A toy brand sells beginners' aircraft under its own label through store chains, and reopens the price with its supplier every year. It needs a small white quadcopter that carries a camera and sends live pictures to a phone. Its buyers are first-time pilots who fly in living rooms and in calm air outdoors. They crash often, change the battery between flights and sometimes want to fly without the camera. The brand's service desk replaces propellers and worn motors with hand tools and does not solder.

The aircraft runs from one 3.7 V lithium pack, charged outside it from a USB lead. It ships ready to fly, beside its remote, in a tray that the brand already uses. The remote is a separate order.

The maker is a toy moulder with its own assembly hall. Its toolroom accepts no mould with more than three slides, and its final line has screwdrivers and hand presses but no soldering places.

| Need | Target or limit |
|---|---|
| Yearly volume | 100,000 |
| Ex-works price, without remote | 12 US dollars |
| Flying mass with camera | target 120 g, limit 150 g |
| Payload (the camera) | 8 g |
| Lift at full throttle | 0.51 N at each of four rotors |
| Hover time on one charge | 0.14 h (8.4 min), at about 17 W |
| Aircraft's place in the tray, foam included | 340 × 340 mm, 95 mm high |
| Ground clearance under the camera | at least 8 mm |
| Power off after a rotor is blocked | within 0.2 s |
| Battery and camera release | by finger, at most 6 N |
| Drop onto a wooden floor | 1 m, still flies |
| Surroundings | 5 to 40 °C, damp air |

## Design

### What the air and the floor ask

My mass sum is 58 g for shells, lenses, skids and screws, 20 g for motors, 14 g for the other drive parts, 11 g for propellers and caps, 8 g for the flight board and its fittings, 18 g for the cell and 7 g for the camera: 136 g. I use that, not the 120 g target, for every load.

- Hover: 0.136 × 9.81 = 1.33 N, or 0.33 N per rotor.
- Full throttle: 4 × 0.51 = 2.04 N, 1.5 times the weight.
- Drop: 1 m stopped in about 10 mm is 100 g. That puts 133 N into the skids and 8 N on the camera's mount.

### Large, slow rotors on cheap motors

Ideal power for a given lift falls as the propeller grows: P = T^1.5 / √(2ρA).

| Drive for 0.51 N | Result | Verdict |
|---|---|---|
| Brushed motor, direct, 55 mm propeller | 4.8 W ideal per rotor | 2.6 times the power, so a cell of 47 g where 18 g would do |
| Brushed motor, direct, 142 mm propeller | needs 6.5 mN·m; the motor stalls at 3.3 | cannot reach speed |
| Brushless motor, direct, 142 mm propeller | 1.85 W ideal | four three-phase controllers work against the price |
| Brushed motor, geared, 142 mm propeller | 1.85 W ideal | chosen |

The tray sets the propeller. Rotors 112 mm from the centre stand 158 mm apart, so the aircraft measures 158 + 142 = 300 mm along a side. That leaves 20 mm of foam all round, and 16 mm between neighbouring discs.

The nose points between two arms. Pitching then uses four rotors at 79 mm (317 mm of lever in all). With the nose along an arm it would use two at 112 mm (224 mm).

### Torque through one gear pair

Nine teeth drive 58 at module 0.3, a ratio of 6.44 on 10.05 mm centres. An 8.5 × 20 mm motor gives 1.17 mN·m at 33,000 rpm. At the rotor that is 1.17 × 6.44 × 0.86 = 6.5 mN·m at 5,100 rpm, which is what the propeller takes at 0.51 N by my estimate. Blocked, the rotor sees 18 mN·m.

Bearings and motor could sit in the shell halves. Their centre distance, with only 0.09 mm of backlash, would then depend on how two 250 mm shells close. Instead one carrier per arm holds the motor and both bushes, and comes out as a unit.

- **Carrier:** glass-filled nylon. Crush ribs grip the motor by 0.09 mm. I estimate that damp and warmth take half of this.
- **Bushes:** 2 mm bore, 2.5 mm long. At full throttle the tooth force is 6.5 / 8.7 = 0.75 N, about 0.9 N at the lower bush, so 0.18 MPa × 0.52 m/s = 0.1 MPa·m/s. Oil-filled bronze commonly takes over 1.
- **Lift path:** propeller, cross screw, shaft, gear hub, lower bush, carrier ears, then ribs in the upper shell.
- **Float:** the rotor has 0.4 mm of end play, so the pinion is 3.2 mm wide against the wheel's 2 mm.

### Board, cell and camera in one stack

The flight board stands on four posts on the roof of the battery bay. The cell lies below it, then the door, then the camera. A camera on the nose, 50 mm out, would move the centre of mass by 8 × 50 / 136 = 3 mm. Under the door it stays within 2 mm of the middle, and it swings away with the door.

Four hooks and a sprung tooth hold the camera; a sprung U holds the door. The skids leave 10.9 mm under the camera, and the whole stands 82 mm high.

Hover takes about 4.7 A, so 0.14 h uses 0.66 Ah. A 750 mAh cell of 9 × 25 × 43 mm covers that. A foam pad holds it down and leaves room to swell.

### Wires that never meet a soldering iron on the line

Every lead comes to the line finished. A 26 AWG motor pair and a 32 AWG lamp pair run along each arm, laid in notches in a rib. The battery lead, soldered to the board beforehand, is pulled into a 1.0 mm slot that squeezes its 1.2 mm wires, so unplugging does not load the joints. The camera's lead has a plug at each end and a cable tie as its pull stop.

Full throttle draws 9.3 A through a 15 A battery plug. A shunt under each motor's transistor shows a blocked rotor, and the controller then cuts all four motors.

### Pieces, materials and tools

At 100,000 a year every plastic piece earns a steel mould.

| Pieces | Material | Process | What it asks of the shape |
|---|---|---|---|
| Shells, door, camera shells | ABS | injection moulding | draft; three slides in the lower shell, two in the door |
| Hub caps | ABS | injection moulding, chrome plating | plain turned form |
| Carriers | PA6-GF30 | injection moulding | parted through the plate |
| Main gears, shaft collars | acetal | injection moulding | teeth in one mould half |
| Pinions, skids | PA6 | injection moulding | one slide for the skid's screw holes |
| Propellers, two hands | PP | injection moulding | one slide for the cross hole |
| Lamp lenses | PS | injection moulding | 1 mm walls |
| Rotor shafts | stainless steel 420 | cold heading, drilling, hardening, grinding | one diameter, one flat |
| Bushes | sintered bronze | sintering, sizing, oil filling | straight bore |
| Boards | FR4 | etching, placing, reflow, soldering of sockets and leads | flat outline |
| Foam pads | foam | die cutting | flat outline |

Motors, cell, lens module, lamps, switch, plugs, hinge pins, cable tie and screws are bought.

### Closing it, and opening it again

1. Lamps, switch and camera lead go into the lower shell.
2. Four finished drives drop onto their pegs.
3. The board is screwed down and its leads plugged in.
4. The upper shell closes, with twelve screws from below.
5. Propellers, cross screws and caps follow, then cell, door, camera and skids.

A propeller change takes one cap and one screw. A motor change is slower. The skids cover the inner shell screws, and the propellers hold the upper shell down, so 20 screws come out. I accept that for a shell without hatches.

### Check against the brief

| Target | Verdict |
|---|---|
| 100,000 a year | not shown yet: steel moulds, headed shafts, sintered bushes and stock bought parts suit it, but mould cavities, cycle times and hours on the line have to be worked out |
| Price, 12 dollars | not costed, which has to be done before moulds are ordered; served by brushed motors, one lens for all lamps and camera hooks moulded without slides |
| Mass, 120 g target, 150 g limit | target missed by 16 g, and by 28 g with 12 g of propeller guards; the sum then leaves 2 g to the limit, to be weighed. The shells' skin is already down to 0.9 mm, so I use the room that the limit gives. |
| Payload, 8 g | estimated: 1.5 times the weight with 8 g for the camera, 1.4 times with the guards too; to be tested |
| 0.51 N per rotor | estimated at 5,100 rpm; to be tested |
| 0.14 h at about 17 W | estimated without guards: 4.7 A × 3.7 V = 17.4 W, 88 % of the cell, to be tested; power missed with 12 g of guards, at 20 W and the whole cell, so as much must come off other pieces, or the buyer be asked to allow 20 W |
| Tray, 340 × 340 × 95 mm | 300 × 300 × 82 mm without guards; to be checked with them |
| Ground clearance, 8 mm | met: 10.9 mm |
| Blocked rotor, 0.2 s | controller set to 0.1 s; to be tested |
| Release, 6 N | both catches estimated at 3 to 4 N, without the pull of the plugs; to be tested with it |
| 1 m drop | to be tested |
| 5 to 40 °C, damp | motor grip to be tested warm and damp, and lift with the cell at 5 °C |
| Three slides at most | met: three in the lower shell |
| No soldering on the line or at service | met |
| Charging outside, from a USB lead | the cell unplugs and comes out; a lead to fit its plug isn't in the model yet and has to be chosen |
| Live pictures to a phone | planned over WiFi from the camera's own board; range and delay to be tested |
| Flying without the camera | it unhooks and unplugs; to be tested with its lead hanging free |

Weak spots: on a worn cell I expect lift to fall to 1.3 times the weight, so the climb turns lazy. That is 0.43 N per rotor, under the 0.51 N, and the buyer has yet to say whether the need holds for a worn cell. The vented pods let dust reach the gears: their wear has to be tested, and the vents below them narrowed if it is too quick.

Blade tips at 38 m/s can cut a finger or injure an eye, so before release each propeller needs a ring guard round its tips, past which a driver still reaches the cross screw. The model doesn't have these guards yet, so the need to protect beginners' hands and eyes is missed.

A light ring won't do. In PP, 1.1 mm wide and 2.4 mm high, with 92 mm between its spokes, it gives 11.6 mm per newton, so 0.3 N closes a gap of 2.9 mm to the tips. The ring has to be much stiffer, and to end above the leading edges, which stand 23.7 mm above the seam at rest and higher under lift.

Neighbouring discs leave each guard 8 mm outside the tips, and the cell leaves 12 g for all four, of which the light ones with their screws would already take 9 g. With 12 g the aircraft lifts 1.4 times its weight (1.2 times on a worn cell) and hovers on 0.66 × (148 / 136)^1.5 = 0.75 Ah, the whole cell. The guards' section, spokes and mass have to be worked out, with a larger cell if they need more, and then the foam in the tray. Lift and hover time have to be tested with the guards on.

design.py (build123d, millimetres) builds the pieces and their assembly, and ends with product, the parts list, where each made piece names the folder of its shop programs. Its other words: bodies: what moves as one, the first standing still; joins: how the copies of a body hold; joints: a tree, each at 0 in the pose drawn; after: joints that move first; holds_by: the pair that keeps a setting, or hand, or load; lifted: off the floor for this move; stops: copies that meet at the end of a range; couples: gears, screws, belts and cables; cables: drawn only; order: each copy with the way it comes from, and how far; show: about six seconds of the product at work; limbs: a latch, tab or flap that bends as part of its piece; yearly: how many are made in a year; spec: the ratings, loads, sizes and flows of such a product; drives: what moves each axis; tools: tool points with their payload; balances: it walks, flies, swims or balances. Part 1 of 2:

FILE: design.py
"""Toy camera quadcopter with four geared, brushed rotors.

The arms lie along x and y. Heights in the shells, drives, door and camera count from the seam of the
shells. Shells, door, boards and camera have their own x toward the nose, which lies between the +x and +y arms.
"""
import math
from bisect import bisect
from functools import cache
from itertools import accumulate

from build123d import *


# Airframe
ARM = 112  # centre to rotor axis
SEAM = 50  # floor to the seam of the shells
NOSE = 45
HEADINGS = (90, 0, 270, 180)  # arms 1 to 4: front left, front right, rear right, rear left
CORNERS = ((1, 1), (1, -1), (-1, -1), (-1, 1))  # the same arms: (forward, to the left)
BLADE_ANGLES = (-2.5, 90, 1, 95)
SKIN, WALL, RIB, DRAFT, PLAY = 0.9, 1.0, 0.9, 0.6, 0.15
POD_R = 14.5
RIM = ((22.9, 22.9), (30, 18.2), (40, 15), (56, 11.7), (74, 9), (87, 8), (94, 8.7), (100, 11.6), (106, 13.7), (ARM, POD_R))  # along an arm, half width
CROWN = ((0, 20, 2), (30, 18.3, 2.2), (55, 14, 2.4), (75, 11.2, 2.5), (92, 10, 2.7), (ARM, 9.5, 2.9))  # from the centre, height, fullness
BELLY = ((0, 15, 2), (30, 13.5, 2.2), (55, 10, 2.5), (74, 8.4, 2.6), (85, 8.7, 2.7), (92, 11.3, 3), (98, 14.5, 3.4), (104, 15.8, 3.7), (ARM, 16, 3.8))
LEAN = 0.1  # how far the skin leans in from the seam: its draft

# Screws for plastics, 1.7 mm, and their bosses
SCREW_D, SHORT, LONG = 1.7, 5, 6
PILOT, CLEAR, BOSS, WELL, WELL_BOSS = 1.35, 1.9, 3.6, 3.6, 5.4
ROOT_X, ROOT_SPLIT, ROOT_SEAT, ROOT_CORE = 50, 4, 2.6, 11
NECK_X, NECK_SEAT, NECK_CORE = 90, -2.3, 7
TIP_X, TIP_SEAT, TIP_CORE = ARM + 12.2, -1.6, 4
TONGUE_X, TONGUE_Z, WAIST_RIB = 76, 5.5, 28  # the tongues lead the upper shell in before its collars reach the carriers
MOTOR_WIRE, LAMP_WIRE, CELL_WIRE, FINE_WIRE = 1.0, 0.6, 1.2, 0.7  # over the insulation: 26, 32, 22 and 30 AWG
NOTCH_Y, NOTCH_Z = 4.2, 1.2  # a notch grips the motor wire, with the lamp wire under it

# Gear stage, module 0.3
MODULE, PINION_TEETH, WHEEL_TEETH, SHIFT, BACKLASH = 0.3, 9, 58, 0.4, 0.09
CENTRES = MODULE * (PINION_TEETH + WHEEL_TEETH) / 2
MOTOR_X = ARM - CENTRES
WHEEL_Z, WHEEL_W, WHEEL_RIM, WHEEL_HUB, WHEEL_BORE = -13.3, 2, 7.1, 4.2, 1.92
PINION_Z, PINION_W, PINION_BORE = -13.7, 3.2, 0.98

# Motor 8520, carrier, bushes and shaft
MOTOR_D, MOTOR_L, MOTOR_SHAFT, MOTOR_NOSE, MOTOR_Z = 8.5, 20, 1.0, 4.4, -9.5
GRIP, CRUSH = 0.09, 0.25  # on the diameter: interference of crush ribs, and their height
TUBE_D, TUBE_BORE, TUBE_FOOT, TUBE_TOP = 6.8, 4.2, -10.5, 12.3
SLEEVE_D, SLEEVE_TOP, MOTOR_SEAT = 10.7, 2, 7
PLATE_Z, PLATE_T, EAR_Y, EAR_W, PEG_D = -1.1, 1.1, 11.2, 3.8, 1.6
HOLD_GAP, EAR_HOLD_Y, MOTOR_HOLD_X = 0.1, 9.55, 2.7  # ribs that keep the carrier on its pegs and the motor in its seat
BUSH_D, BUSH_BORE, BUSH_L, BUSH_GRIP = 5, 2, 2.5, 0.05
SHAFT_D, SHAFT_L, SHAFT_Z, SHAFT_HOLE, KNURL_L = 1.96, 42, -13.8, 1.25, 2.6
END_PLAY, NECK_GAP = 0.35, 0.05  # under the lower bush, over the upper one
SHAFT_FLAT, FLAT_Z = 0.7, 22.3  # from the axis, and where it begins: it clocks the propeller to the cross hole
SHAFT_COLLAR_Z, SHAFT_COLLAR_L, SHAFT_COLLAR_BORE = TUBE_TOP + NECK_GAP, 3, 1.88
TUBE_LEAD, COLLAR_LEAD = 0.3, 0.8  # chamfers where the tube enters the upper shell

# Pod top
TOWER_FOOT, TOWER_TOP = (7.6, 7), (4.6, 17)  # radius, height
COLLAR_D, COLLAR_FOOT = 9.3, 7.5
TOWER_BLEND = 1.2
TOWER_SLOT = (97.7, 4, -20, 3.4, 1.5)  # along the arm, across, slant, length, width
POD_SLOT = (100.4, 9.8, 24, 6.6, 1.1)
RING_D, RING_W, RING_TOP = 6, 0.9, 10.7
POD_VENT = (3.2, 8.4, 5, 1.8)  # inner and outer radius, spokes, their width
GILLS = (57.5, 6.8, 2.8, 3, 3.4, 1.2)  # along the arm, across, pitch, count, length, width

# Propeller: radius, chord in plan, drop from leading to trailing edge, thickness
BLADE = ((0, 8.6, 0, 2.4), (6, 10.6, 2.4, 2.1), (12, 13.6, 4.3, 1.7), (18, 16.2, 5.3, 1.5), (24, 17, 5.6, 1.4), (30, 16.4, 5.3, 1.3),
         (37, 15.4, 4.8, 1.25), (44, 14.4, 4.2, 1.2), (51, 13.4, 3.7, 1.15), (58, 12.4, 3.3, 1.1), (65, 11.4, 2.9, 1.05), (72, 10.4, 2.5, 1))
PROP_R, TIP_ROUND, BLADE_EDGE, CAMBER, BLADE_Z = 71, 3.5, 0.7, 0.055, 22
HUB_D, HUB_FOOT, HUB_TOP, NECK_D = 9.8, -3.6, 2.6, 4.4
SPIGOT_D, SPIGOT_TOP, TAPER = 7.3, 6.6, 1  # the cap wedges on its crush ribs
CROSS_D, CROSS_L, CROSS_Z, CROSS_SEAT, CROSS_PILOT, CROSS_WELL = 1.2, 6, 4.5, 2.5, 0.95, 2.5
CAP_D, CAP_H, CAP_SKIRT = 9.5, 7.6, 3

# Lamps under the arms
LENS_X, LENS_L, LENS_W, LENS_SEAT, LENS_DEPTH, LENS_SCREW_X = 72.5, 24, 6.6, -4.5, 6.2, 57
LAMP_X, LAMP_D = 67, 3

# Battery bay, door and cell 902540
BAY_L, BAY_W, BAY_R, ROOF, MOUTH = 54, 31, 0.5, -6.7, -20.5
CELL, CELL_X, CELL_Y, CELL_Z = (43, 25, 9), 0.8, 2.2, -17.9
CELL_ROOM, CELL_PLAY, STOP_LEAD = 44.4, 0.35, 0.6  # between the end stops, at each side, and the stops' chamfer
CELL_PAD, CELL_PAD_R = (26, 14, 3), 2  # squeezed by a quarter; it gives another millimetre to a swollen pouch
DIVIDER_Y, DIVIDER_X, DIVIDER_Z = CELL_Y - CELL[1] / 2 - CELL_PLAY - RIB / 2, -13, -16.4  # the wall between the cell and the channel of its leads
CHANNEL_Y = (DIVIDER_Y - RIB / 2 - BAY_W / 2) / 2
DOOR_T, DOOR_GAP, DOOR_RIB, DOOR_STOP_Y = 1.1, 0.25, 1.5, 8
DOOR_RIBS = ((-9.7, -4.5, 21.5), (-2.6, -21, 25), (2.6, -21, 25), (12, -24, 25))  # left, from, to
HINGE_X, HINGE_R, PIN_D, PIN_L, PIN_GRIP, KNUCKLE_Y, PIN_WINDOW = 25, 1.8, 1.5, 6, 0.02, BAY_W / 2 - 4.5, 4
HINGE_Z = MOUTH + HINGE_R
LIP_DROP, LIP_WALL, LIP_L = 5.5, 1.8, 7  # the open door rests on this lip, so far under its pins
LIP_Z, PIN_END = HINGE_Z - LIP_DROP, BAY_W / 2 + LIP_WALL
BAY_FLARE = (ROOF - MOUTH) * math.tan(math.radians(DRAFT))
LIP_REACH = BAY_L / 2 + (ROOF - LIP_Z) * math.tan(math.radians(DRAFT)) - HINGE_X
DOOR_SWING = 90 + math.degrees(math.atan(LIP_REACH / LIP_DROP) - math.asin(HINGE_R / math.hypot(LIP_REACH, LIP_DROP)))
LATCH_W, LATCH_BEND, LATCH_GAP, LATCH_ROOT, LATCH_TAB, LATCH_SWING = 11, (-24, -10.2), 1.4, -23.2, -23, 7.5  # 4 N at its tab free the door
BARB, BARB_W, BARB_Z = 1, 7, -18.5
LATCH_T, LATCH_TIP, LATCH_WINDOW, SILL_Z = 1.5, 1.05, 2.7, BARB_Z - 0.3  # both legs bend; the free one tapers to its barb
POWER_SOCKET, POWER_PITCH = (6.4, 3.4), 2.4  # two round 1 mm contacts in a keyed shroud
CELL_SOCKET_L, CELL_PLUG_GRIP, CELL_SOCKET_X, CRADLE = 8, 6, 12, 1.2  # the mated pair lies on edge in a cradle, on the door
CELL_SOCKET_Z = MOUTH + DOOR_T + 0.1 + POWER_SOCKET[0] / 2
ROOF_HOLE, LEAD_GRIP = (-24.6, -12, 3.8, 6.8), (-20.2, -14, 6.4, 2)  # forward, left, length, width or height: the socket passes the hole, its lead is pulled into the slot
LEAD_SQUEEZE = 0.2  # the slot is so much narrower than the lead, and keeps the pull of unplugging off the solder joints

# Flight board, its plugs, and the slide switch SS12F15
BOARD, BOARD_T, BOARD_R, BOARD_Z, BOARD_HOLES = 36, 1.0, 3, -1.2, (15, 11.5)
BOARD_TOP = BOARD_Z + BOARD_T
MOTOR_SOCKET, MOTOR_SOCKET_AT = (*POWER_SOCKET, 6), (9.4, 15.6)  # BT2.0
LAMP_SOCKET, LAMP_SOCKET_AT, FINE_PITCH = (4.25, 3.2, 4.2), (3, 15.2), 1.25  # Molex PicoBlade
SOCKET_WALL, PLUG_PROUD = 0.5, 1.8
CELL_PADS = ((-15.5, -4.4), (-15.5, -7.4))
SWITCH_SOCKET, SWITCH_SOCKET_AT, SWITCH_PITCH = (4.5, 3.5, 4.5), (-15.7, 5.9), 1.5  # JST ZH
LEAD_SOCKET, LEAD_SOCKET_AT = (5.5, 3.4, 4.2), (15.6, -5)  # Molex PicoBlade, for the camera's lead
AERIAL_PAD = (16.2, 6.4)
BAROMETER_AT, FOAM, FOAM_R = (-8.6, 0.4), (5, 5, 4), 0.8
SWITCH_Y, SWITCH_Z, SWITCH_BODY, SWITCH_EARS, SWITCH_PLATE, SWITCH_TRAVEL, KNOB, KNOB_L = 21.5, -5.7, (10.6, 5.7, 5.2), 15, 0.4, 3, 3, 10
LEAD_HOLE = (22, -20.4, 6, 4)  # forward, left, length, width
TIE_Z, TIE_W, TIE_T, TIE_LOOP, TIE_HEAD = -11.3, 1.8, 0.8, (2.5, FINE_WIRE), 3

# Camera
CAMERA_L, CAMERA_W, CAMERA_R, CAMERA_X = 40, 25, 5, 1
CAMERA_SET = -2.5  # its origin on the door
CAMERA_TOP, CAMERA_SEAM, CAMERA_FOOT, CAMERA_WALL = MOUTH - 0.1, -29, -39.1, 1.0
CAMERA_FRONT = CAMERA_X + CAMERA_L / 2
SNOUT_D, SNOUT_L, BARREL_D, SENSOR = 9.2, 2, 7, (4.5, 8.5, 8.5)
SENSOR_X = CAMERA_FRONT - CAMERA_WALL - 0.2 - SENSOR[0]
CAMERA_VENTS = (-5.5, -1, 2.6, 4, 10, 1.2)  # forward, left, pitch, count, length, width
CAMERA_SCREWS = ((-14.6, 0), (10.4, 8))
CAMERA_BOARD, CAMERA_BOARD_X, CAMERA_BOARD_Z, CAMERA_BOARD_T = (31.6, 21.8, 3.5), -1.5, -35.9, 0.8
CAMERA_BOARD_TOP = CAMERA_BOARD_Z + CAMERA_BOARD_T
CAMERA_SOCKET, CAMERA_SOCKET_AT = LEAD_SOCKET, (10.2, -6.8)  # Molex PicoBlade, lying
FLEX_SOCKET, FLEX_DEPTH, CAMERA_AERIAL_PAD = (4.4, 17.4, 2), 3, (-12.8, -3.8)  # TE 1734839, 24 poles
TAIL_L, TAIL_W, TAIL_T, TAIL_END = 12.5, 6, 0.15, (4.5, 12.5, 0.3)  # the stock tail of a 21 mm module, and its stiffened end
TAIL_Z = CAMERA_BOARD_TOP + FLEX_SOCKET[2] / 2
TAIL_BEND = CAMERA_SEAM - SENSOR[2] / 2 - TAIL_Z
TAIL_REACH = TAIL_L - (math.pi / 2 - 1) * TAIL_BEND - TAIL_T / 2  # behind the sensor, once it is bent
FLEX_SOCKET_X = SENSOR_X - TAIL_REACH + FLEX_DEPTH - FLEX_SOCKET[0] / 2
HOOKS, HOOK_Y = ((4.5, 4.6), (-11.5, 3)), 6.2  # forward, width: the wide pair enters the front windows only
HOOK_LIP, HOOK_SLIDE, HOOK_Z = 2, 2.2, MOUTH + DOOR_T + 0.2
CATCH_ROOT, CATCH_X, CATCH_W, CATCH_T, CATCH_H, CATCH_SWING = -5, -18.45, 4.75, 1.85, 1.1, 6  # on the door: root of the tongue, square face of its tooth
CATCH_Y = (CATCH_W + DOOR_GAP - BAY_W) / 2
TOOTH_W, BUTTON_X, BUTTON_D, BUTTON_H = 3, -24.3, 4.4, 2.6

SKID_Y, SKID_Z, SKID_PEG_X, SKID_SCREW_X, SKID_SPLAY = 27, -14.2, 31, 25, 13
SKID_D, SKID_ROOT, SKID_TAB, SKID_TAB_W, SKID_PEG, SKID_PEG_L, SKID_BEND = 3.1, (4, 6), 2, 6.8, (4.6, 2.6), 4.5, 7
SKID_TOE, SKID_HEEL, SKID_ARCH, SKID_RISE = 40, 22, 9, 11

UP = (Align.CENTER, Align.CENTER, Align.MIN)
DOWN = (Align.CENTER, Align.CENTER, Align.MAX)
CUT = Mode.SUBTRACT
FORWARD = Rot(0, 0, NOSE)
ABOVE, BELOW = 25, -25  # clear of the shells


def flare(root, tip, draft=DRAFT):
    return 2 * abs(tip - root) * math.tan(math.radians(draft))


def post(d, root, tip, mode=Mode.ADD, draft=DRAFT):
    """A round boss or cored hole along z: d across at its tip, wider toward its root."""
    ends = (d + flare(root, tip, draft)) / 2, d / 2
    with Locations((0, 0, min(root, tip))):
        if draft:
            Cone(*(ends if root < tip else ends[::-1]), abs(tip - root), align=UP, mode=mode)
        else:
            Cylinder(d / 2, abs(tip - root), align=UP, mode=mode)


def pad(length, width, root, tip, r=0, mode=Mode.ADD, draft=DRAFT):
    """A rib, pad or cored pocket along z: length by width at its tip, with corners of r, wider toward its root."""
    more = flare(root, tip, draft)
    with BuildSketch() as foot:
        if r >= width / 2:
            SlotOverall(length + more, width + more)
        elif r:
            RectangleRounded(length + more, width + more, r + more / 2)
        else:
            Rectangle(length + more, width + more)
    way = Vector(0, 0, abs(tip - root))
    solid = Solid.extrude_taper(foot.face(), way, draft) if draft else Solid.extrude(foot.face(), way)
    add((solid if root < tip else solid.mirror(Plane.XY)).moved(Pos(0, 0, root)), mode=mode)


def fluted(core, crest, width, root, tip, core_draft=0, draft=DRAFT):
    """A plug along z with six ribs of that width. Cut from a seat, it leaves six straight crush ribs between them."""
    with BuildPart() as plug:
        with PolarLocations(crest / 2, 6):
            Box(crest / 2, width, 4 * ABOVE)
        post(crest, root, tip, Mode.INTERSECT, draft)
        post(core, root, tip, draft=core_draft)
    return plug.part


def ribbed_seat(d, mouth, floor, grip=GRIP):
    add(fluted(d - grip, d - grip + CRUSH, 0.38 * d, mouth, floor), mode=CUT)


def knurl(d, z, length):
    """A straight knurl. Its crests are drawn at the shank's diameter, as they lie bitten into the plastic"""
    with BuildSketch(Plane.XY.offset(z)) as grooves:
        with PolarLocations(d / 2, 10):
            RegularPolygon(d / 15, 4)
    extrude(grooves.sketch, length, mode=CUT)


def on_arms(x):
    return PolarLocations(x, 4, -NOSE)


def mirrored(x, y):
    return Locations(*[(i * x, j * y) for i, j in CORNERS])


def curve_through(rows, start, end):
    points = [Vector(row) for row in rows]
    run = [0, *accumulate((b - a).length for a, b in zip(points, points[1:]))]
    return Edge.make_spline(points, [Vector(start).normalized(), Vector(end).normalized()], parameters=run, scale=False)


def table(pairs):
    keys = [key for key, _ in pairs]

    def value(key):
        i = min(max(bisect(keys, key), 1), len(keys) - 1)
        (a, p), (b, q) = pairs[i - 1], pairs[i]
        return p + (q - p) * (key - a) / (b - a)
    return value


@cache
def skin(rows, wall=0.0, stations=40, steps=12):
    """The cross-shaped dome over the seam, wall inside its outer face: half an arm is lofted from rim to spine and mirrored,
    the pod's end is revolved, and both are patterned. The sections flow into each other at the waist."""
    rim, spine = curve_through(RIM, (1, -1), (1, 0)), curve_through(rows, (1, 0), (1, 0))
    fine = [k / 500 for k in range(501)]
    spread = table([(p.X**2 - p.Y**2, p.X * p.Y) for p in rim.positions(fine)])
    height = table([(p.X, p.Y) for p in spine.positions(fine)])
    fullness = table([(p.X, p.Z) for p in spine.positions(fine)])

    def outside(x, y, z):
        up, n = z / height(math.hypot(x, y)), fullness(math.hypot(x, y))
        return abs(x * y / spread(abs(x * x - y * y))) ** n + LEAN * up + (1 - LEAN) * abs(up) ** n - 1

    def point(foot, edge, turn):
        way, near, far = (edge - foot) * math.cos(turn) + Vector(0, 0, height(foot.X) * math.sin(turn)), 0.5, 1.5
        for _ in range(24):
            middle = (near + far) / 2
            near, far = (middle, far) if outside(*(foot + way * middle)) < 0 else (near, middle)
        p = foot + way * near
        normal = Vector(*(outside(*(p + d)) - outside(*(p - d)) for d in (Vector(0.2, 0, 0), Vector(0, 0.2, 0), Vector(0, 0, 0.2))))
        return p - normal.normalized() * wall

    sections = []
    for k in range(stations + 1):
        edge = rim @ (k / stations)
        foot = Vector(edge.X - RIM[0][0] * (1 - k / stations) ** 4, 0, 0)
        points = [point(foot, edge, math.pi / 2 * j / steps) for j in range(steps + 1)]
        points[0].Z = points[-1].Y = 0
        if k == stations:
            points = [Vector(ARM, p.Y, p.Z) for p in points]
        sections.append(Edge.make_spline(points, parameters=list(range(steps + 1))))
    flank = Shell.make_loft([Wire([section]) for section in sections]).face()
    pod = Face.revolve(sections[-1], -180, Axis((ARM, 0, 0), (0, 0, 1)))
    dome = Shell([face.rotate(Axis.Z, a - NOSE) for a in HEADINGS for face in (flank, flank.mirror(Plane.XZ), pod)])
    sole = Face(Wire([edge for edge in dome.edges() if abs((edge @ 0.5).Z) < 1e-3]))
    return Solid(Shell([*dome.faces(), sole]))


def crown(wall=0.0):
    return skin(CROWN, wall)


@cache
def belly(wall=0.0):
    return skin(BELLY, wall).mirror(Plane.XY)


def tower(wall=0.0, foot=TOWER_FOOT[1] - 3):
    """The cone over a motor, wall inside its outer face."""
    (wide, low), (narrow, high) = TOWER_FOOT, TOWER_TOP
    slope = (wide - narrow) / (high - low)
    radius = lambda z: narrow + slope * (high - z) - wall * math.hypot(1, slope)
    with BuildPart() as cone:
        with Locations((0, 0, foot)):
            Cone(radius(foot), radius(high - wall), high - wall - foot, align=UP)
        fillet(cone.edges().sort_by(Axis.Z)[-1], 0.8 - wall / 2)
    return cone.part


def pod_slots():
    """The vents of the motors: two in each tower and one on each shoulder of a pod."""
    with BuildPart() as slots:
        for (x, y, slant, length, width), floor in ((TOWER_SLOT, 5), (POD_SLOT, 2)):
            with on_arms(x), Locations(*[Pos(0, side * y) * Rot(0, 0, side * slant) for side in (1, -1)]):
                pad(length, width, ABOVE, floor, 0.3)
    return slots.part


def make_upper_shell():
    with BuildPart() as fittings:
        with on_arms(ROOT_X):
            post(BOSS, ABOVE, ROOT_SPLIT)
            pad(RIB, 30, ABOVE, ROOT_SPLIT + 6)
        with on_arms(NECK_X):
            post(BOSS, ABOVE, 0)
        with on_arms(TIP_X + 2):
            pad(BOSS + 4, BOSS, ABOVE, 0, BOSS / 2)
        with on_arms(ARM), GridLocations(1, 2 * EAR_HOLD_Y, 1, 2):  # these take the rotors' lift from the carriers' ears
            pad(EAR_W, RIB, ABOVE, PLATE_Z + PLATE_T + HOLD_GAP)
        add(crown(SKIN / 2), mode=Mode.INTERSECT)
    with BuildPart() as motor_stop:
        with Locations((MOTOR_HOLD_X + 2, 0)):
            pad(4, RIB, ABOVE, MOTOR_Z + MOTOR_L + 3 * HOLD_GAP)
        add(tower(0.6 * WALL), mode=Mode.INTERSECT)
    with BuildPart() as shell:
        add(crown())
        with on_arms(MOTOR_X):
            add(tower())
        cones = shell.faces().filter_by(GeomType.CONE)
        fillet([edge for edge in cones.edges() if edge.geom_type == GeomType.BSPLINE], TOWER_BLEND)
        with BuildSketch(Plane.XY.offset(RING_TOP)):  # the ring on each neck
            with on_arms(NECK_X):
                Circle(RING_D / 2)
                Circle(RING_D / 2 - RING_W, mode=CUT)
        extrude(amount=-2)
        add(crown(SKIN), mode=CUT)
        with on_arms(MOTOR_X):
            add(tower(WALL), mode=CUT)
            add(motor_stop.part)
        with on_arms(ARM):  # collars that steady the carriers' tubes
            post(COLLAR_D, COLLAR_FOOT, TUBE_TOP, draft=0)
            post(TUBE_D + 2 * PLAY, COLLAR_FOOT, TUBE_TOP, CUT, 1)
            post(TUBE_D + 2 * PLAY, COLLAR_FOOT, COLLAR_FOOT + COLLAR_LEAD, CUT, 35)
        add(fittings.part)
        for x, mouth, floor in ((ROOT_X, ROOT_SPLIT, ROOT_CORE), (NECK_X, 0, NECK_CORE), (TIP_X, 0, TIP_CORE)):
            with on_arms(x):
                post(PILOT, mouth, floor, CUT, 0)
        add(pod_slots(), mode=CUT)
    return shell.part


def cell_stop(way, y, width, tip):
    """A rib under the bay's roof, at the cell's nose (1) or tail (-1), with a chamfer that leads the pouch in."""
    with BuildPart() as stop:
        with Locations((CELL_X + way * (CELL_ROOM + WALL) / 2, y)):
            pad(WALL, width, ROOF, tip)
        chamfer(stop.edges().group_by(Axis.Z)[0].sort_by(Axis.X)[0 if way > 0 else -1], STOP_LEAD)
    return stop.part


def bay_ribs():
    """What places the cell, its mated plugs and the door in the bay."""
    plugs_l, plugs_top = CELL_SOCKET_L + CELL_PLUG_GRIP, CELL_SOCKET_Z + POWER_SOCKET[0] / 2 + 0.1
    nose, cradle_y = CELL_X + CELL_ROOM / 2 + WALL / 2, DIVIDER_Y - (RIB / 2 + CRADLE) / 2
    with BuildPart() as ribs:
        add([cell_stop(1, BAY_W / 2, 8, HINGE_Z + 4), cell_stop(1, DIVIDER_Y + 2, 4 + RIB, HINGE_Z + 4),
             cell_stop(-1, BAY_W / 2, 8, HINGE_Z + 4), cell_stop(-1, DIVIDER_Y + 2.8, 3.6, CELL_Z + CELL[2] - 3)])
        with Locations((CELL_X, BAY_W / 2)), GridLocations(CELL[0] / 2, 1, 2, 1):
            pad(RIB, BAY_W - CELL[1] - 2 * (CELL_Y + CELL_PLAY), ROOF, CELL_Z + 1.5)
        with Locations(((DIVIDER_X + nose) / 2, DIVIDER_Y)):
            pad(nose - DIVIDER_X, RIB, ROOF, DIVIDER_Z)
        with Locations((CELL_SOCKET_X - plugs_l / 2, cradle_y)), GridLocations(plugs_l + RIB + 0.6, 1, 2, 1):
            pad(RIB, RIB / 2 + CRADLE, ROOF, DIVIDER_Z + 0.5)
        with Locations((CELL_SOCKET_X - CELL_SOCKET_L / 2 - 1, cradle_y)), GridLocations(CELL_SOCKET_L / 2, 1, 2, 1):
            pad(RIB, RIB / 2 + CRADLE, ROOF, plugs_top)
        with Locations((-BAY_L / 2, DOOR_STOP_Y), (-BAY_L / 2, -DOOR_STOP_Y)):
            pad(2.4, RIB, ROOF, MOUTH + DOOR_T)
    return ribs.part


def make_lower_shell():
    plate_top, hole_x, hole_y, hole_l, hole_w = ROOF + WALL, *LEAD_HOLE
    with BuildPart() as fittings:
        with on_arms(ROOT_X):
            pad(RIB, 30, BELOW, ROOT_SPLIT)
            post(WELL_BOSS, BELOW, ROOT_SPLIT)
            with Locations((0, NOTCH_Y), (0, -NOTCH_Y)):  # wire clips
                pad(3, MOTOR_WIRE, ROOT_SPLIT, NOTCH_Z, mode=CUT)
        with on_arms(TONGUE_X), Locations((0, 9), (0, -9)):
            pad(RIB, 8, BELOW, TONGUE_Z)
        with PolarLocations(WAIST_RIB + 4, 4):
            pad(8, RIB, BELOW, TONGUE_Z)
        with on_arms(LENS_X):
            pad(LENS_L + 2 * (PLAY + RIB), LENS_W + 2 * (PLAY + RIB), BELOW, LENS_SEAT, LENS_W)
        with on_arms(LENS_SCREW_X + 1):
            pad(BOSS + 2, BOSS, BELOW, LENS_SEAT, BOSS)
        with on_arms(NECK_X):
            post(WELL_BOSS, BELOW, PLATE_Z)
        with on_arms(TIP_X + 3):
            pad(WELL_BOSS + 6, WELL_BOSS, BELOW, 0, WELL_BOSS)
        with on_arms(ARM), PolarLocations(EAR_Y + 2, 2, 90):  # seats and pegs of the carriers
            pad(6.4, PEG_D + 0.3, BELOW, PLATE_Z, PEG_D + 0.3)
        with on_arms(ARM), PolarLocations(EAR_Y, 2, 90):
            post(PEG_D, PLATE_Z, PLATE_Z + 1.8, draft=2)
        pad(BAY_L + 2 * WALL, BAY_W + 2 * WALL, BELOW, plate_top, BAY_R + WALL)
        with mirrored(*BOARD_HOLES):
            post(BOSS, plate_top, BOARD_Z)
        with Locations(LEAD_GRIP[:2]):  # cheeks of the slot that grips the battery lead
            pad(LEAD_GRIP[2] - 3, CELL_WIRE + 2 * RIB, plate_top, plate_top + LEAD_GRIP[3])
        with Locations((SWITCH_EARS / 2, SWITCH_Y), (-SWITCH_EARS / 2, SWITCH_Y)):
            post(BOSS, BELOW, SWITCH_Z)
        with mirrored((SKID_PEG_X + SKID_SCREW_X) / 2, SKID_Y):
            pad(SKID_PEG_X - SKID_SCREW_X + BOSS, BOSS, BELOW, SKID_Z + 6, BOSS)
        with mirrored(SKID_PEG_X, SKID_Y):
            post(SKID_TAB_W, BELOW, SKID_Z + 6)
        corner, well = Vector(BAY_L + WALL, BAY_W + WALL) / 2, Vector(ROOT_X, 0).rotate(Axis.Z, NOSE)
        middle, brace = (corner + well) / 2, well - corner
        with Locations(*[Pos(i * middle.X, j * middle.Y) * Rot(0, 0, i * j * brace.get_angle(Vector(1, 0))) for i, j in CORNERS]):  # braces of the skids' sockets
            pad(brace.length, RIB, BELOW, plate_top - 0.5)
    with BuildPart() as inside:
        add(fittings.part)
        add(belly(SKIN / 2), mode=Mode.INTERSECT)
    with BuildPart() as tongues:  # what stands above the seam locates the upper shell
        add(fittings.part)
        with on_arms(TIP_X):
            Box(20, 10, 60, mode=CUT)
        add(crown(SKIN + PLAY), mode=Mode.INTERSECT)
    with BuildPart() as outside:
        pad(BAY_L + 2 * (WALL + BAY_FLARE), BAY_W + 2 * (WALL + BAY_FLARE), plate_top, MOUTH, BAY_R + WALL)
        with mirrored((SKID_PEG_X + SKID_SCREW_X) / 2, SKID_Y):
            pad(SKID_PEG_X - SKID_SCREW_X + SKID_TAB_W + 0.2, SKID_TAB_W + 0.2, -8, SKID_Z, SKID_TAB_W, draft=3)
        with Locations((BAY_L / 2 + LIP_WALL - LIP_L / 2, 0)):
            pad(LIP_L, 2 * PIN_END, ROOF, LIP_Z, BAY_R + WALL)
        add(belly(SKIN / 2), mode=CUT)
    with BuildPart() as bay:
        pad(BAY_L, BAY_W, BELOW, ROOF, BAY_R)
        add(bay_ribs(), mode=CUT)
        with Locations((HINGE_X, 0, HINGE_Z)):
            Cylinder(PIN_D / 2 + 0.1, 2 * PIN_END + 2, rotation=(90, 0, 0))
        with Locations((-BAY_L / 2, 0, SILL_Z)):
            Box(4, BARB_W + 0.8, LATCH_WINDOW, align=UP)
        with Locations(ROOF_HOLE[:2]):
            pad(*ROOF_HOLE[2:], ROOF, plate_top, 0.4, draft=0)
        with Locations(LEAD_GRIP[:2]):
            pad(LEAD_GRIP[2], CELL_WIRE - LEAD_SQUEEZE, ROOF, plate_top + LEAD_GRIP[3], draft=0)
    with BuildPart() as holes:
        for x, seat in ((ROOT_X, ROOT_SEAT), (NECK_X, NECK_SEAT)):
            with on_arms(x):
                post(WELL, BELOW, seat)
                post(CLEAR, seat, ROOT_SPLIT, draft=0)
        with on_arms(TIP_X + 3):
            pad(WELL + 6, WELL, BELOW, TIP_SEAT, WELL)
        with on_arms(TIP_X):
            post(CLEAR, TIP_SEAT, 1, draft=0)
        with on_arms(LENS_X):
            pad(LENS_L + 2 * PLAY, LENS_W + 2 * PLAY, BELOW, LENS_SEAT, LENS_W)
        with on_arms(LENS_SCREW_X):
            post(PILOT, LENS_SEAT, LENS_SEAT - 4.5, draft=0)
        x, y, pitch, count, length, width = GILLS
        with on_arms(x), GridLocations(pitch, 1, count, 1), Locations(*[Pos(0, side * y) * Rot(0, 0, side * 65) for side in (1, -1)]):
            pad(length, width, BELOW, -3, width)
        inner, outer, spokes, spoke = POD_VENT
        with BuildSketch(Plane.XY.offset(BELOW), mode=Mode.PRIVATE) as vents:
            Circle(outer)
            Circle(inner, mode=CUT)
            with PolarLocations(outer / 2, spokes):
                Rectangle(outer + 1, spoke, mode=CUT)
            fillet(vents.vertices(), 0.6)
        with on_arms(ARM):
            add([Solid.extrude(vent, (0, 0, WHEEL_Z - BELOW)) for vent in vents.sketch.faces()])
        add(bay.part)
        with mirrored(*BOARD_HOLES):
            post(PILOT, BOARD_Z, plate_top, draft=0)
        with Locations((SWITCH_EARS / 2, SWITCH_Y), (-SWITCH_EARS / 2, SWITCH_Y)):
            post(PILOT, SWITCH_Z, SWITCH_Z - 5.1, draft=0)
        with Locations((0, SWITCH_Y)):
            pad(KNOB + SWITCH_TRAVEL + 0.6, KNOB + 0.6, BELOW, SWITCH_Z - 2, 0.3)
        with Locations((hole_x, hole_y)):
            pad(hole_l, hole_w, BELOW, -10, 1)
        with mirrored(SKID_PEG_X, SKID_Y), Locations(Rot(0, 0, 90)):
            pad(SKID_PEG[0] + 0.2, SKID_PEG[1] + 2 * PLAY, SKID_Z, SKID_Z + 5, SKID_PEG[0])
        with mirrored(SKID_SCREW_X, SKID_Y):
            post(PILOT, SKID_Z, SKID_Z + 5, draft=0)
    with BuildPart() as shell:
        add(belly())
        add(belly(SKIN), mode=CUT)
        add([inside.part, outside.part])
        add(tongues.part)
        add(holes.part, mode=CUT)
    return shell.part


def make_carrier():
    middle, plate_top, toe = PLATE_Z + PLATE_T / 2, PLATE_Z + PLATE_T, LENS_X + LENS_L / 2 - ARM
    with BuildPart() as carrier:
        with BuildSketch(Plane.XY.offset(PLATE_Z)):
            SlotCenterToCenter(2 * EAR_Y, EAR_W, rotation=90)
            with Locations((toe / 2, 0)):
                SlotCenterToCenter(-toe, 4.8)
            with Locations((0, EAR_Y), (0, -EAR_Y)):
                Circle(PEG_D / 2 + 0.2, mode=CUT)
            with Locations((NECK_X - ARM, 0)):
                Circle(CLEAR / 2, mode=CUT)
        extrude(amount=PLATE_T)
        with Locations((toe, 0)):  # the toe that holds the outer end of the lamp's lens down
            post(2.2, PLATE_Z, LENS_SEAT + WALL + HOLD_GAP)
        with BuildSketch(Plane.YZ):  # gussets of the ears
            Polygon((-EAR_Y + 2.4, plate_top), (EAR_Y - 2.4, plate_top), (3, plate_top + 3), (-3, plate_top + 3), align=None)
        extrude(amount=RIB / 2, both=True)
        for end in (TUBE_TOP, TUBE_FOOT):
            post(TUBE_D, middle, end, draft=0.8)
        chamfer(carrier.edges().sort_by(Axis.Z)[-1], TUBE_LEAD)
        with Locations((-CENTRES / 2 + 0.8, 0)):
            pad(3.2, 1.2, middle, SLEEVE_TOP - 1)
            pad(3.2, 1.2, middle, TUBE_FOOT + 1)
        with Locations((-CENTRES, 0)):
            for end in (SLEEVE_TOP, TUBE_FOOT):
                post(SLEEVE_D, middle, end, draft=1)
            ribbed_seat(MOTOR_D, MOTOR_Z + MOTOR_SEAT, MOTOR_Z)  # seat of an 8520 motor
            post(MOTOR_D + CRUSH + 0.1, SLEEVE_TOP, MOTOR_Z + MOTOR_SEAT, CUT)
            post(MOTOR_D + CRUSH, SLEEVE_TOP, SLEEVE_TOP - 0.5, CUT, 25)
            post(4.2, MOTOR_Z, TUBE_FOOT, CUT, 0)
        for end, way in ((TUBE_TOP, -1), (TUBE_FOOT, 1)):
            post(TUBE_BORE, end, middle, CUT)
            ribbed_seat(BUSH_D, end, end + way * BUSH_L, BUSH_GRIP)
            post(BUSH_D - BUSH_GRIP, end, end + way * 0.3, CUT, 30)
    return carrier.part


def teeth(count, shift, addendum):
    """The outline of a 20 degree involute spur gear, with a tooth on +x."""
    pressure, pitch = math.radians(20), MODULE * count / 2
    base, root, tip = pitch * math.cos(pressure), pitch + MODULE * (shift - 1.25), pitch + MODULE * (shift + addendum)
    involute = lambda angle: math.tan(angle) - angle
    half = (MODULE * (math.pi / 2 + 2 * shift * math.tan(pressure)) - BACKLASH / 2) / (2 * pitch) + involute(pressure)
    radii = [root + (tip - root) * k / 4 for k in range(5)]
    flank = [(r, math.degrees(half - involute(math.acos(min(base / r, 1))))) for r in radii]
    polar = lambda r, angle: Vector(r, 0).rotate(Axis.Z, angle)
    step, edges = 360 / count, []
    for a in (k * step for k in range(count)):
        rising, falling = [polar(r, a - t) for r, t in flank], [polar(r, a + t) for r, t in flank[::-1]]
        edges += [Edge.make_spline(rising), Edge.make_three_point_arc(rising[-1], polar(tip, a), falling[0]), Edge.make_spline(falling),
                  Edge.make_three_point_arc(falling[-1], polar(root, a + step / 2), polar(root, a + step - flank[0][1]))]
    return Face(Wire(edges))


def make_main_gear():
    hub_top = TUBE_FOOT - END_PLAY
    with BuildPart() as gear:
        with BuildSketch(Plane.XY.offset(WHEEL_Z)):
            add(teeth(WHEEL_TEETH, -SHIFT, 1))
            Circle(WHEEL_RIM, mode=CUT)
        extrude(amount=WHEEL_W)
        with BuildSketch(Plane.XY.offset(WHEEL_Z + 0.4)):
            with PolarLocations(WHEEL_RIM / 2 + 0.3, 6):
                Rectangle(WHEEL_RIM, 1.4)
        extrude(amount=WHEEL_W - 0.8)
        post(WHEEL_HUB, SHAFT_Z, hub_top, draft=0)
        post(WHEEL_BORE, SHAFT_Z, hub_top, CUT, 0)
        post(WHEEL_BORE, hub_top, hub_top - 0.3, CUT, 30)
    return gear.part


def make_pinion():
    with BuildPart() as pinion:
        with BuildSketch():
            add(teeth(PINION_TEETH, SHIFT, 0.8))
            Circle(PINION_BORE / 2, mode=CUT)
        extrude(amount=PINION_W)
        post(PINION_BORE, PINION_W, PINION_W - 0.3, CUT, 15)
    return pinion.part


def make_rotor_shaft():
    # Hardened and ground. Its foot is knurled for the gear, and drawn plain
    with BuildPart() as shaft:
        Cylinder(SHAFT_D / 2, SHAFT_L, align=UP)
        chamfer(shaft.edges().filter_by(GeomType.CIRCLE), 0.3)
        with Locations((0, 0, BLADE_Z + CROSS_Z - SHAFT_Z)):
            Cylinder(SHAFT_HOLE / 2, 2 * SHAFT_D, rotation=(90, 0, 0), mode=CUT)
        with Locations((0, SHAFT_FLAT, FLAT_Z - SHAFT_Z)):
            Box(SHAFT_D, SHAFT_D, SHAFT_L, align=(Align.CENTER, Align.MIN, Align.MIN), mode=CUT)
    return shaft.part


def make_shaft_collar():
    """Pressed on to a gauge from the shaft's tip. It hangs the spindle on the upper bush, and seats the propeller with the cross holes in line."""
    with BuildPart() as collar:
        post(NECK_D, 0, SHAFT_COLLAR_L, draft=0)
        post(SHAFT_COLLAR_BORE, 0, SHAFT_COLLAR_L, CUT, 0)
        post(SHAFT_COLLAR_BORE, 0, 0.3, CUT, 30)
    return collar.part


def make_bush():
    """Porous bronze, sized and filled with oil."""
    with BuildPart() as bush:
        with BuildSketch(Plane.XZ):
            with BuildLine():
                half = ((BUSH_BORE / 2, 0.15), (BUSH_BORE / 2 + 0.15, 0), (BUSH_D / 2 - 0.4, 0), (BUSH_D / 2 - 0.15, 0.2), (BUSH_D / 2, 0.2))
                Polyline(*half, *[(r, BUSH_L - z) for r, z in half[::-1]], close=True)
            make_face()
        revolve(axis=Axis.Z)
    return bush.part


def camber_line(row, offset=0, steps=6):
    """Points across a blade section, from trailing to leading edge: on its middle line, or on its upper (1) or lower (-1) face."""
    r, chord, drop, thick = row
    points = []
    for t in (k / steps for k in range(steps + 1)):
        arch = 4 * t * (1 - t)
        half = (BLADE_EDGE + (thick - BLADE_EDGE) * arch * (0.6 + 0.8 * t)) / 2
        points.append(Vector(r, chord * (t - 0.5), drop * (t - 0.5) + CAMBER * chord * arch + offset * half))
    return points


@cache
def make_propeller_b():
    """Turns anticlockwise, seen from above."""
    foot, key = SHAFT_COLLAR_Z + SHAFT_COLLAR_L - BLADE_Z, FLAT_Z + 0.3 - BLADE_Z
    with BuildPart() as blade:
        sections = []
        for row in BLADE:
            top, under = camber_line(row, 1), camber_line(row, -1)[::-1]
            sections.append(Face(Wire([Edge.make_spline(top), Edge.make_line(top[-1], under[0]), Edge.make_spline(under), Edge.make_line(under[-1], top[0])])))
        loft(sections)
        with BuildSketch(Plane.XY.offset(-10)):  # the tip's round corners
            with Locations((PROP_R, 0)):
                Rectangle(2 * TIP_ROUND, 20)
            with Locations((PROP_R - 10, 0)):
                RectangleRounded(20, BLADE[-1][1] + 1.2, TIP_ROUND + 0.5, mode=CUT)
        extrude(amount=20, mode=CUT)
    with BuildPart() as propeller:
        for end in (HUB_FOOT, HUB_TOP):
            post(HUB_D, 0, end, draft=1)
        with PolarLocations(0, 2):
            add(blade.part)
        post(HUB_D - 2.4, HUB_FOOT, HUB_TOP - 1.4, CUT, 1)
        post(NECK_D, HUB_TOP - 1.4, foot, draft=1)
        add(fluted(SPIGOT_D - CRUSH, SPIGOT_D, 0.8, HUB_TOP, SPIGOT_TOP - 0.4, TAPER, TAPER))
        post(SPIGOT_D - CRUSH - 0.5, SPIGOT_TOP - 0.4, SPIGOT_TOP, draft=30)
        post(BUSH_BORE, 0, SPIGOT_TOP, CUT, 0)
        post(BUSH_BORE, foot, 0, CUT)
        post(BUSH_BORE + 0.1, foot, foot + 0.4, CUT, 30)
        with BuildSketch(Plane.YZ):  # the flat in the bore, with a ramp that finds the shaft's
            face, back = SHAFT_FLAT + 0.04, BUSH_BORE / 2 + 0.1
            Polygon((back, key), (back, SPIGOT_TOP), (face, SPIGOT_TOP), (face, key + 0.8), align=None)
        extrude(amount=BUSH_BORE / 2, both=True)
        with Locations(Pos(0, 0, CROSS_Z) * Rot(-90, 0, 0)):
            post(CROSS_WELL, SPIGOT_D, CROSS_SEAT, CUT, 0)
            post(SHAFT_HOLE, CROSS_SEAT, 0, CUT, 0)
            post(CROSS_PILOT, 0, -SPIGOT_D, CUT, 0)
    return propeller.part


def make_propeller_a():
    """Turns clockwise, seen from above."""
    with BuildPart() as propeller:
        add(make_propeller_b().mirror(Plane.YZ))
    return propeller.part


def make_hub_cap():
    r, bore, depth = CAP_D / 2, (SPIGOT_D - GRIP) / 2, SPIGOT_TOP - HUB_TOP
    with BuildPart() as cap:
        with BuildSketch(Plane.XZ):
            with BuildLine():
                Polyline((bore, depth), (bore + flare(0.3, depth, TAPER) / 2, 0.3), (bore + 0.25, 0), (r, 0), (r - 0.1, CAP_SKIRT))
                Spline((r - 0.1, CAP_SKIRT), (3.4, CAP_H - 1.4), (0, CAP_H), tangents=((-0.03, 1), (-1, 0)))
                Line((0, CAP_H), (0, CAP_H - WALL))
                Spline((0, CAP_H - WALL), (2.6, CAP_H - 2), (bore, depth), tangents=((1, 0), (0.3, -1)))
            make_face()
        revolve(axis=Axis.Z)
    return cap.part


def make_lamp_lens():
    ear = LENS_SCREW_X - LENS_X
    with BuildPart() as hollow:
        pad(LENS_L - 2.3, LENS_W - 2.3, WALL, WALL - LENS_DEPTH, LENS_W, draft=1)
        fillet(hollow.faces().sort_by(Axis.Z)[0].edges(), 1.4)
        with Locations((LAMP_X - LENS_X, 0)):
            pad(LAMP_D + 2, LENS_W, -LENS_DEPTH, WALL, mode=CUT)
            post(LAMP_D + 0.1, WALL, WALL - LENS_DEPTH, draft=0)  # seat of a 3 mm LED
    with BuildPart() as lens:
        pad(LENS_L - 0.25, LENS_W - 0.25, 0, -LENS_DEPTH, LENS_W, draft=1)
        fillet(lens.faces().sort_by(Axis.Z)[0].edges(), 2.4)
        with BuildSketch():
            SlotOverall(LENS_L + 2 * RIB, LENS_W + 2 * RIB)
            with Locations((ear + 2, 0)):
                SlotCenterToCenter(4, 4)
            with Locations((ear, 0)):
                Circle(CLEAR / 2, mode=CUT)
        extrude(amount=WALL)
        add(hollow.part, mode=CUT)
    return lens.part


def latch_line(offset):
    """The sprung U of the door, from its root to its finger tab: its inner face (0) or its outer face (1)."""
    (x, z), r, face = LATCH_BEND, LATCH_GAP / 2 + offset * LATCH_T, -BAY_L / 2 + 0.1 + (1 - offset) * LATCH_TIP
    return (LATCH_ROOT + offset * LATCH_T, MOUTH), (x + r, z), (x, z + r), (x - r, z), (face, BARB_Z + 2 * offset), (face + 0.05 * (2 * offset - 1), LATCH_TAB)


def hook_places(x):
    return Locations((x, HOOK_Y), (x, -HOOK_Y))


def pin_windows():
    """Gaps in the door's hinge, from which its pins are pushed out."""
    with BuildPart() as windows:
        with Locations((HINGE_X, 0, MOUTH + DOOR_T)), GridLocations(1, 2 * KNUCKLE_Y - PIN_WINDOW, 1, 2):
            Box(3 * HINGE_R, PIN_WINDOW, 2 * HINGE_R, align=UP)
    return windows.part


def make_battery_door():
    tail, width, inner, outer = -BAY_L / 2 + DOOR_GAP, BAY_W - DOOR_GAP, latch_line(0), latch_line(1)
    face = outer[4][0]
    with BuildPart() as door:
        with BuildSketch(Plane.XY.offset(MOUTH)) as plate:
            with Locations((tail, 0)):
                Rectangle(HINGE_X - tail, width, align=(Align.MIN, Align.CENTER))
            fillet(plate.vertices().group_by(Axis.X)[0], BAY_R)
            with Locations((LATCH_ROOT, 0)):
                Rectangle(6, LATCH_W + 2, align=(Align.MAX, Align.CENTER), mode=CUT)
            for x, hook_w in HOOKS:
                with hook_places(CAMERA_SET + x):
                    Rectangle(WALL + HOOK_SLIDE + 0.2, hook_w + 0.4, align=(Align.MAX, Align.CENTER), mode=CUT)
            with Locations((CATCH_ROOT - BAY_L / 2, CATCH_Y + (CATCH_W + WALL) / 2)):  # the slot that frees the tongue of the camera's catch
                SlotOverall(BAY_L, WALL, mode=CUT)
        extrude(amount=DOOR_T)
        with Locations(((tail + BAY_R + CATCH_ROOT + 2) / 2, CATCH_Y)):  # the tongue is thicker than the door: 3 N lift it
            pad(CATCH_ROOT + 2 - tail - BAY_R, CATCH_W - 0.3, MOUTH + DOOR_T, MOUTH + CATCH_T, draft=0)
        with Locations(((CATCH_X + BUTTON_X) / 2, (TOOTH_W - width) / 2 + 0.1)):  # its tooth springs down behind the camera's lug
            pad(CATCH_X - BUTTON_X, TOOTH_W - 0.2, MOUTH, MOUTH - CATCH_H, draft=0)
        with Locations((BUTTON_X, CATCH_Y)):  # and its button lifts it
            post(BUTTON_D, MOUTH, MOUTH - BUTTON_H, draft=1)
            post(BUTTON_D - 2 * DOOR_T, MOUTH + CATCH_T, MOUTH - BUTTON_H + DOOR_T, CUT, 1)
        for y, start, end in DOOR_RIBS:
            with Locations(((start + end) / 2, y)):
                pad(end - start, DOOR_RIB, MOUTH + DOOR_T, CELL_Z, draft=1)
        with Locations((HINGE_X, 0, MOUTH)):
            Box(HINGE_R, width, HINGE_R, align=(Align.MAX, Align.CENTER, Align.MIN))
        with Locations(Pos(HINGE_X, 0, HINGE_Z) * Rot(90, 0, 0)):
            Cylinder(HINGE_R, width)
            for side in (1, -1):
                post(PIN_D - PIN_GRIP, side * width / 2, side * KNUCKLE_Y, CUT, 0)
        add(pin_windows(), mode=CUT)
        with BuildSketch(Plane.XZ):
            with BuildLine():
                Polyline(inner[1], inner[0], outer[0], outer[1])
                ThreePointArc(*outer[1:4])
                Polyline(outer[3], outer[4], (face, BARB_Z), outer[5], inner[5], inner[4], inner[3])
                ThreePointArc(*inner[3:0:-1])
            make_face()
        extrude(amount=LATCH_W / 2, both=True)
        with BuildSketch(Plane.XZ):
            Polygon(outer[4], (face - BARB, BARB_Z + 0.4), (face - BARB, BARB_Z), (face, BARB_Z), align=None)
        extrude(amount=BARB_W / 2, both=True)
    return door.part


SKID_TOP = SKID_TAB / 2
SKID_DROP = (SEAM + SKID_Z - SKID_TOP - SKID_D / 2) / math.cos(math.radians(SKID_SPLAY))


def make_skid():
    splayed = Plane((0, 0, -SKID_TOP), (1, 0, 0), Vector(0, -1, 0).rotate(Axis.X, SKID_SPLAY))
    half = ((SKID_PEG_X, 0), (SKID_TOE, -SKID_DROP), (SKID_HEEL, -SKID_DROP), (SKID_ARCH, SKID_RISE - SKID_DROP))
    with BuildPart() as skid:
        with BuildLine(splayed) as path:
            FilletPolyline(*half, *[(-x, y) for x, y in half[::-1]], radius=SKID_BEND)
        leg, *bow, _ = path.wire().order_edges()
        with BuildSketch(Plane(leg @ 1, splayed.z_dir, leg % 1)):
            Circle(SKID_D / 2)
        sweep(path=Wire(bow))
        with BuildPart(mode=Mode.PRIVATE) as tapered:
            with BuildSketch(Plane(leg @ 0, splayed.z_dir, leg % 0)):
                Ellipse(SKID_ROOT[1] / 2, SKID_ROOT[0] / 2)
            with BuildSketch(Plane(leg @ 1, splayed.z_dir, leg % 1)):
                Circle(SKID_D / 2)
            loft()
        add([tapered.part, tapered.part.mirror(Plane.YZ)])
        with GridLocations(SKID_PEG_X + SKID_SCREW_X, 1, 2, 1):
            pad(SKID_PEG_X - SKID_SCREW_X + SKID_TAB_W, SKID_TAB_W, 0, -SKID_TAB, SKID_TAB_W, draft=0)
        with GridLocations(2 * SKID_PEG_X, 1, 2, 1), Locations(Rot(0, 0, 90)):
            pad(*SKID_PEG, 0, SKID_PEG_L, SKID_PEG[0], draft=0)
        chamfer(skid.edges().group_by(Axis.Z)[-1], 0.4)
        with GridLocations(2 * SKID_SCREW_X, 1, 2, 1):
            post(CLEAR, 0, -SKID_TAB, CUT, 0)
    return skid.part

def camera_half(end, edge, wall=0.0):
    """The camera's body from its seam to its top or foot, wall inside its outer face."""
    way = math.copysign(1, end - CAMERA_SEAM)
    less = flare(CAMERA_SEAM, end - way * wall, 2) + 2 * wall
    with BuildPart() as half:
        with Locations((CAMERA_X, 0)):
            pad(CAMERA_L - less, CAMERA_W - less, CAMERA_SEAM, end - way * wall, CAMERA_R - less / 2, draft=2)
        fillet(half.faces().sort_by(Axis.Z)[-1 if way > 0 else 0].edges(), edge - wall)
    return half.part


def camera_shell(end, edge):
    """One shell of the camera, with its half of the snout and the pads that cradle the sensor."""
    way = math.copysign(1, end - CAMERA_SEAM)
    floor = end - way * CAMERA_WALL
    with BuildPart() as shell:
        add(camera_half(end, edge))
        with Locations(Pos(CAMERA_FRONT, 0, CAMERA_SEAM) * Rot(0, 90, 0)):
            post(SNOUT_D, -WALL, SNOUT_L, draft=6)
        split(bisect_by=Plane.XY.offset(CAMERA_SEAM), keep=Keep.TOP if way > 0 else Keep.BOTTOM)
        add(camera_half(end, edge, CAMERA_WALL), mode=CUT)
        with Locations((CAMERA_FRONT, 0, CAMERA_SEAM)):
            Cylinder(BARREL_D / 2 + 0.1, 3 * SNOUT_L, rotation=(0, 90, 0), mode=CUT)
        with Locations((SENSOR_X + 2, 0)), GridLocations(1, SENSOR[1] - 0.4, 1, 2):
            pad(2, 1.4, floor + way * 0.3, CAMERA_SEAM + way * (SENSOR[2] / 2 + 0.1))
    return shell.part


def make_camera_top():
    roof = CAMERA_TOP - CAMERA_WALL
    with BuildPart() as backs:  # ribs behind the sensor; they end well above its tail
        with Locations((SENSOR_X - 0.15 - RIB / 2, 0)), GridLocations(1, SENSOR[1] - 2, 1, 2):
            pad(RIB, 2, roof + 0.3, CAMERA_SEAM - 2)
        chamfer(backs.edges().group_by(Axis.Z)[0].group_by(Axis.X)[-1], 0.4)
    with BuildPart() as lug:  # for the door's catch
        with Locations((CATCH_X + PLAY + WALL / 2 - CAMERA_SET, CATCH_Y + 0.5)):
            pad(WALL, CATCH_W + 0.8, CAMERA_SEAM, CAMERA_TOP)
        add(camera_half(CAMERA_TOP, 1.6, CAMERA_WALL / 2), mode=CUT)
    with BuildPart() as top:
        add(camera_shell(CAMERA_TOP, 1.6))
        add([backs.part, lug.part])
        with Locations(*CAMERA_SCREWS):
            post(BOSS, roof, CAMERA_BOARD_TOP)
            post(PILOT, CAMERA_BOARD_TOP, CAMERA_BOARD_TOP + 7, CUT, 0)
        for x, width in HOOKS:  # hooks for the door, each over its window
            with hook_places(x - 0.1 - WALL / 2):
                pad(WALL, width, CAMERA_TOP, HOOK_Z, draft=0)
            with hook_places(x - 0.1 + (HOOK_LIP - WALL) / 2):
                pad(HOOK_LIP + WALL, width, HOOK_Z, HOOK_Z + RIB, draft=0)
            with hook_places(x + HOOK_LIP / 2):
                pad(HOOK_LIP + 0.2, width + 0.4, roof, CAMERA_TOP, mode=CUT, draft=0)
    return top.part


def make_camera_bottom():
    floor = CAMERA_FOOT + CAMERA_WALL
    with BuildPart() as bottom:
        add(camera_shell(CAMERA_FOOT, 3))
        with Locations(*CAMERA_SCREWS):
            post(WELL + 2 * CAMERA_WALL, floor - 0.3, CAMERA_BOARD_Z)
            post(WELL, CAMERA_FOOT, CAMERA_BOARD_Z - WALL, CUT)
            post(CLEAR, CAMERA_FOOT, CAMERA_BOARD_Z, CUT, 0)
        with Locations((FLEX_SOCKET_X, 0)):
            pad(CAMERA_WALL, 14, floor, CAMERA_BOARD_Z)
        with Locations((CAMERA_SOCKET_AT[0], -CAMERA_W / 2)):
            pad(CAMERA_SOCKET[0] + 0.4, 4, CAMERA_SEAM, CAMERA_BOARD_TOP - 0.2, mode=CUT, draft=2)
        x, y, pitch, count, length, width = CAMERA_VENTS
        with Locations((x, y)), GridLocations(pitch, 1, count, 1):  # vents under the WiFi chip
            pad(width, length, CAMERA_FOOT, floor, mode=CUT, draft=0)
    return bottom.part


def make_flight_board():
    with BuildPart() as board:
        with BuildSketch():
            RectangleRounded(BOARD, BOARD, BOARD_R)
            with mirrored(*BOARD_HOLES):
                Circle(CLEAR / 2, mode=CUT)
        extrude(amount=BOARD_T)
    return board.part


def make_camera_board():
    with BuildPart() as board:
        with BuildSketch():
            with Locations((CAMERA_BOARD_X, 0)):
                RectangleRounded(*CAMERA_BOARD)
            with Locations(*CAMERA_SCREWS):
                Circle(CLEAR / 2, mode=CUT)
        extrude(amount=CAMERA_BOARD_T)
    return board.part


def make_barometer_foam():
    with BuildPart() as foam:
        with BuildSketch():
            RectangleRounded(*FOAM[:2], FOAM_R)
        extrude(amount=FOAM[2])
    return foam.part


def make_battery_pad():
    with BuildPart() as foam:
        with BuildSketch():
            RectangleRounded(*CELL_PAD[:2], CELL_PAD_R)
        extrude(amount=CELL_PAD[2])
    return foam.part


# Bought parts
def make_motor_can():
    """Front face at z = 0: steel can, magnet and end cap."""
    r, bore = MOTOR_D / 2, MOTOR_SHAFT / 2 + 0.02
    with BuildPart() as can:
        with BuildSketch(Plane.XZ):
            Polygon((bore, 0), (r - 0.3, 0), (r, 0.3), (r, MOTOR_L), (0, MOTOR_L), (0, 17.6), (r - 0.45, 17.6), (r - 0.45, 1), (3, 1), (3, 15.6), (bore, 15.6), align=None)
        revolve(axis=Axis.Z)
    return can.part


def make_motor_rotor():
    """Shaft, commutator disc and ironless winding."""
    r = MOTOR_SHAFT / 2
    with BuildPart() as rotor:
        with BuildSketch(Plane.XZ):
            Polygon((0, -MOTOR_NOSE), (r - 0.1, -MOTOR_NOSE), (r, 0.1 - MOTOR_NOSE), (r, 15.7), (3.2, 15.7), (3.2, 1.6), (3.6, 1.6), (3.6, 16.6), (0.8, 16.6), (0.8, 17.5), (0, 17.5), align=None)
        revolve(axis=Axis.Z)
        knurl(MOTOR_SHAFT, -MOTOR_NOSE, PINION_W)
    return rotor.part


def make_screw(d, length):
    r, head, height = d / 2, 0.95 * d, 0.83 * d
    with BuildPart() as screw:
        with BuildSketch(Plane.XZ):
            Polygon((0, -length), (0.1 * d, -length), (r, 0.8 * d - length), (r, 0), (head, 0), (head, 0.55 * height), (0.68 * head, height), (0, height), align=None)
        revolve(axis=Axis.Z)
        with PolarLocations(0, 2, 0, 180):
            pad(0.5 * d, 0.2 * d, height, 0.35 * height, mode=CUT, draft=8)
    return screw.part


def make_hinge_pin():
    """The plain half turns in the shell; the knurled half bites into the door."""
    with BuildPart() as pin:
        Cylinder(PIN_D / 2, PIN_L, align=UP)
        chamfer(pin.edges().filter_by(GeomType.CIRCLE), 0.15)
        knurl(PIN_D, PIN_L / 2, PIN_L / 2)
    return pin.part


def make_lamp():
    with BuildPart() as lamp:
        Cylinder(LAMP_D / 2, 5.2, align=UP)
        fillet(lamp.edges().sort_by(Axis.Z)[-1], 1.45)
        Cylinder(1.9, 1, align=UP)
        with GridLocations(2.54, 1, 2, 1):
            Box(0.5, 0.5, 4, align=DOWN)
    return lamp.part


def make_battery():
    with BuildPart() as cell:
        Box(*CELL, align=UP)
        fillet(cell.edges().filter_by(Axis.X), 2)
    return cell.part


def make_socket(length, width, height):
    """A shrouded header, with a keyway in one wall. Its pins and the plug's contacts aren't drawn"""
    with BuildPart() as socket:
        Box(length, width, height, align=UP)
        with Locations((0, 0, 1.5)):
            Box(length - 2 * SOCKET_WALL, width - 2 * SOCKET_WALL, height, align=UP, mode=CUT)
            with Locations((0, width / 2)):
                Box(1.2, width, height, align=UP, mode=CUT)
    return socket.part


def make_plug(length, width, height, proud=PLUG_PROUD):
    """The plug of that header, in the header's coordinates."""
    with BuildPart() as plug:
        with Locations((0, 0, 1.5)):
            Box(length - 2 * SOCKET_WALL + 0.02, width - 2 * SOCKET_WALL + 0.02, height - 1.5 + proud, align=UP)
            with Locations((0, width / 4, 0.5)):
                Box(1, width / 2, height - 2.2, align=UP)
    return plug.part


def make_flex_socket():
    with BuildPart() as socket:
        Box(*FLEX_SOCKET, align=UP)
        with Locations((FLEX_SOCKET[0] / 2, 0, FLEX_SOCKET[2] / 2)):
            Box(2 * FLEX_DEPTH, TAIL_END[1] + 0.1, TAIL_END[2], mode=CUT)
    return socket.part


def make_lens_module():
    """The sensor's back at x = 0; it looks along +x. Its flat tail leaves the lower edge and bends back, level with the socket's slot."""
    end_l, end_w, end_t = TAIL_END
    foot, level, bent = -SENSOR[2] / 2, TAIL_Z - CAMERA_SEAM, TAIL_T / 2 - TAIL_BEND
    with BuildPart() as module:
        Box(*SENSOR, align=(Align.MIN, Align.CENTER, Align.CENTER))
        with Locations(Rot(0, 90, 0)):
            post(BARREL_D, SENSOR[0], SENSOR[0] + 3, draft=0)
            post(2, SENSOR[0] + 3, SENSOR[0] + 2.2, CUT, 60)
        with BuildSketch(Plane.XZ):
            with Locations((bent, foot)):
                Circle(TAIL_BEND + TAIL_T / 2)
                Circle(TAIL_BEND - TAIL_T / 2, mode=CUT)
                Rectangle(2 * TAIL_BEND, 2 * TAIL_BEND, align=(Align.MIN, Align.MAX), mode=Mode.INTERSECT)
        extrude(amount=TAIL_W / 2, both=True)
        with BuildSketch(Plane.XY.offset(level)):
            half = ((bent, TAIL_W / 2), (end_l + 2 - TAIL_REACH, TAIL_W / 2), (end_l - TAIL_REACH, end_w / 2))
            Polygon(*half, *[(x, -y) for x, y in half[::-1]], align=None)
        extrude(amount=TAIL_T / 2, both=True)
        with Locations((end_l / 2 - TAIL_REACH, 0, level)):
            Box(end_l, end_w, end_t)
    return module.part
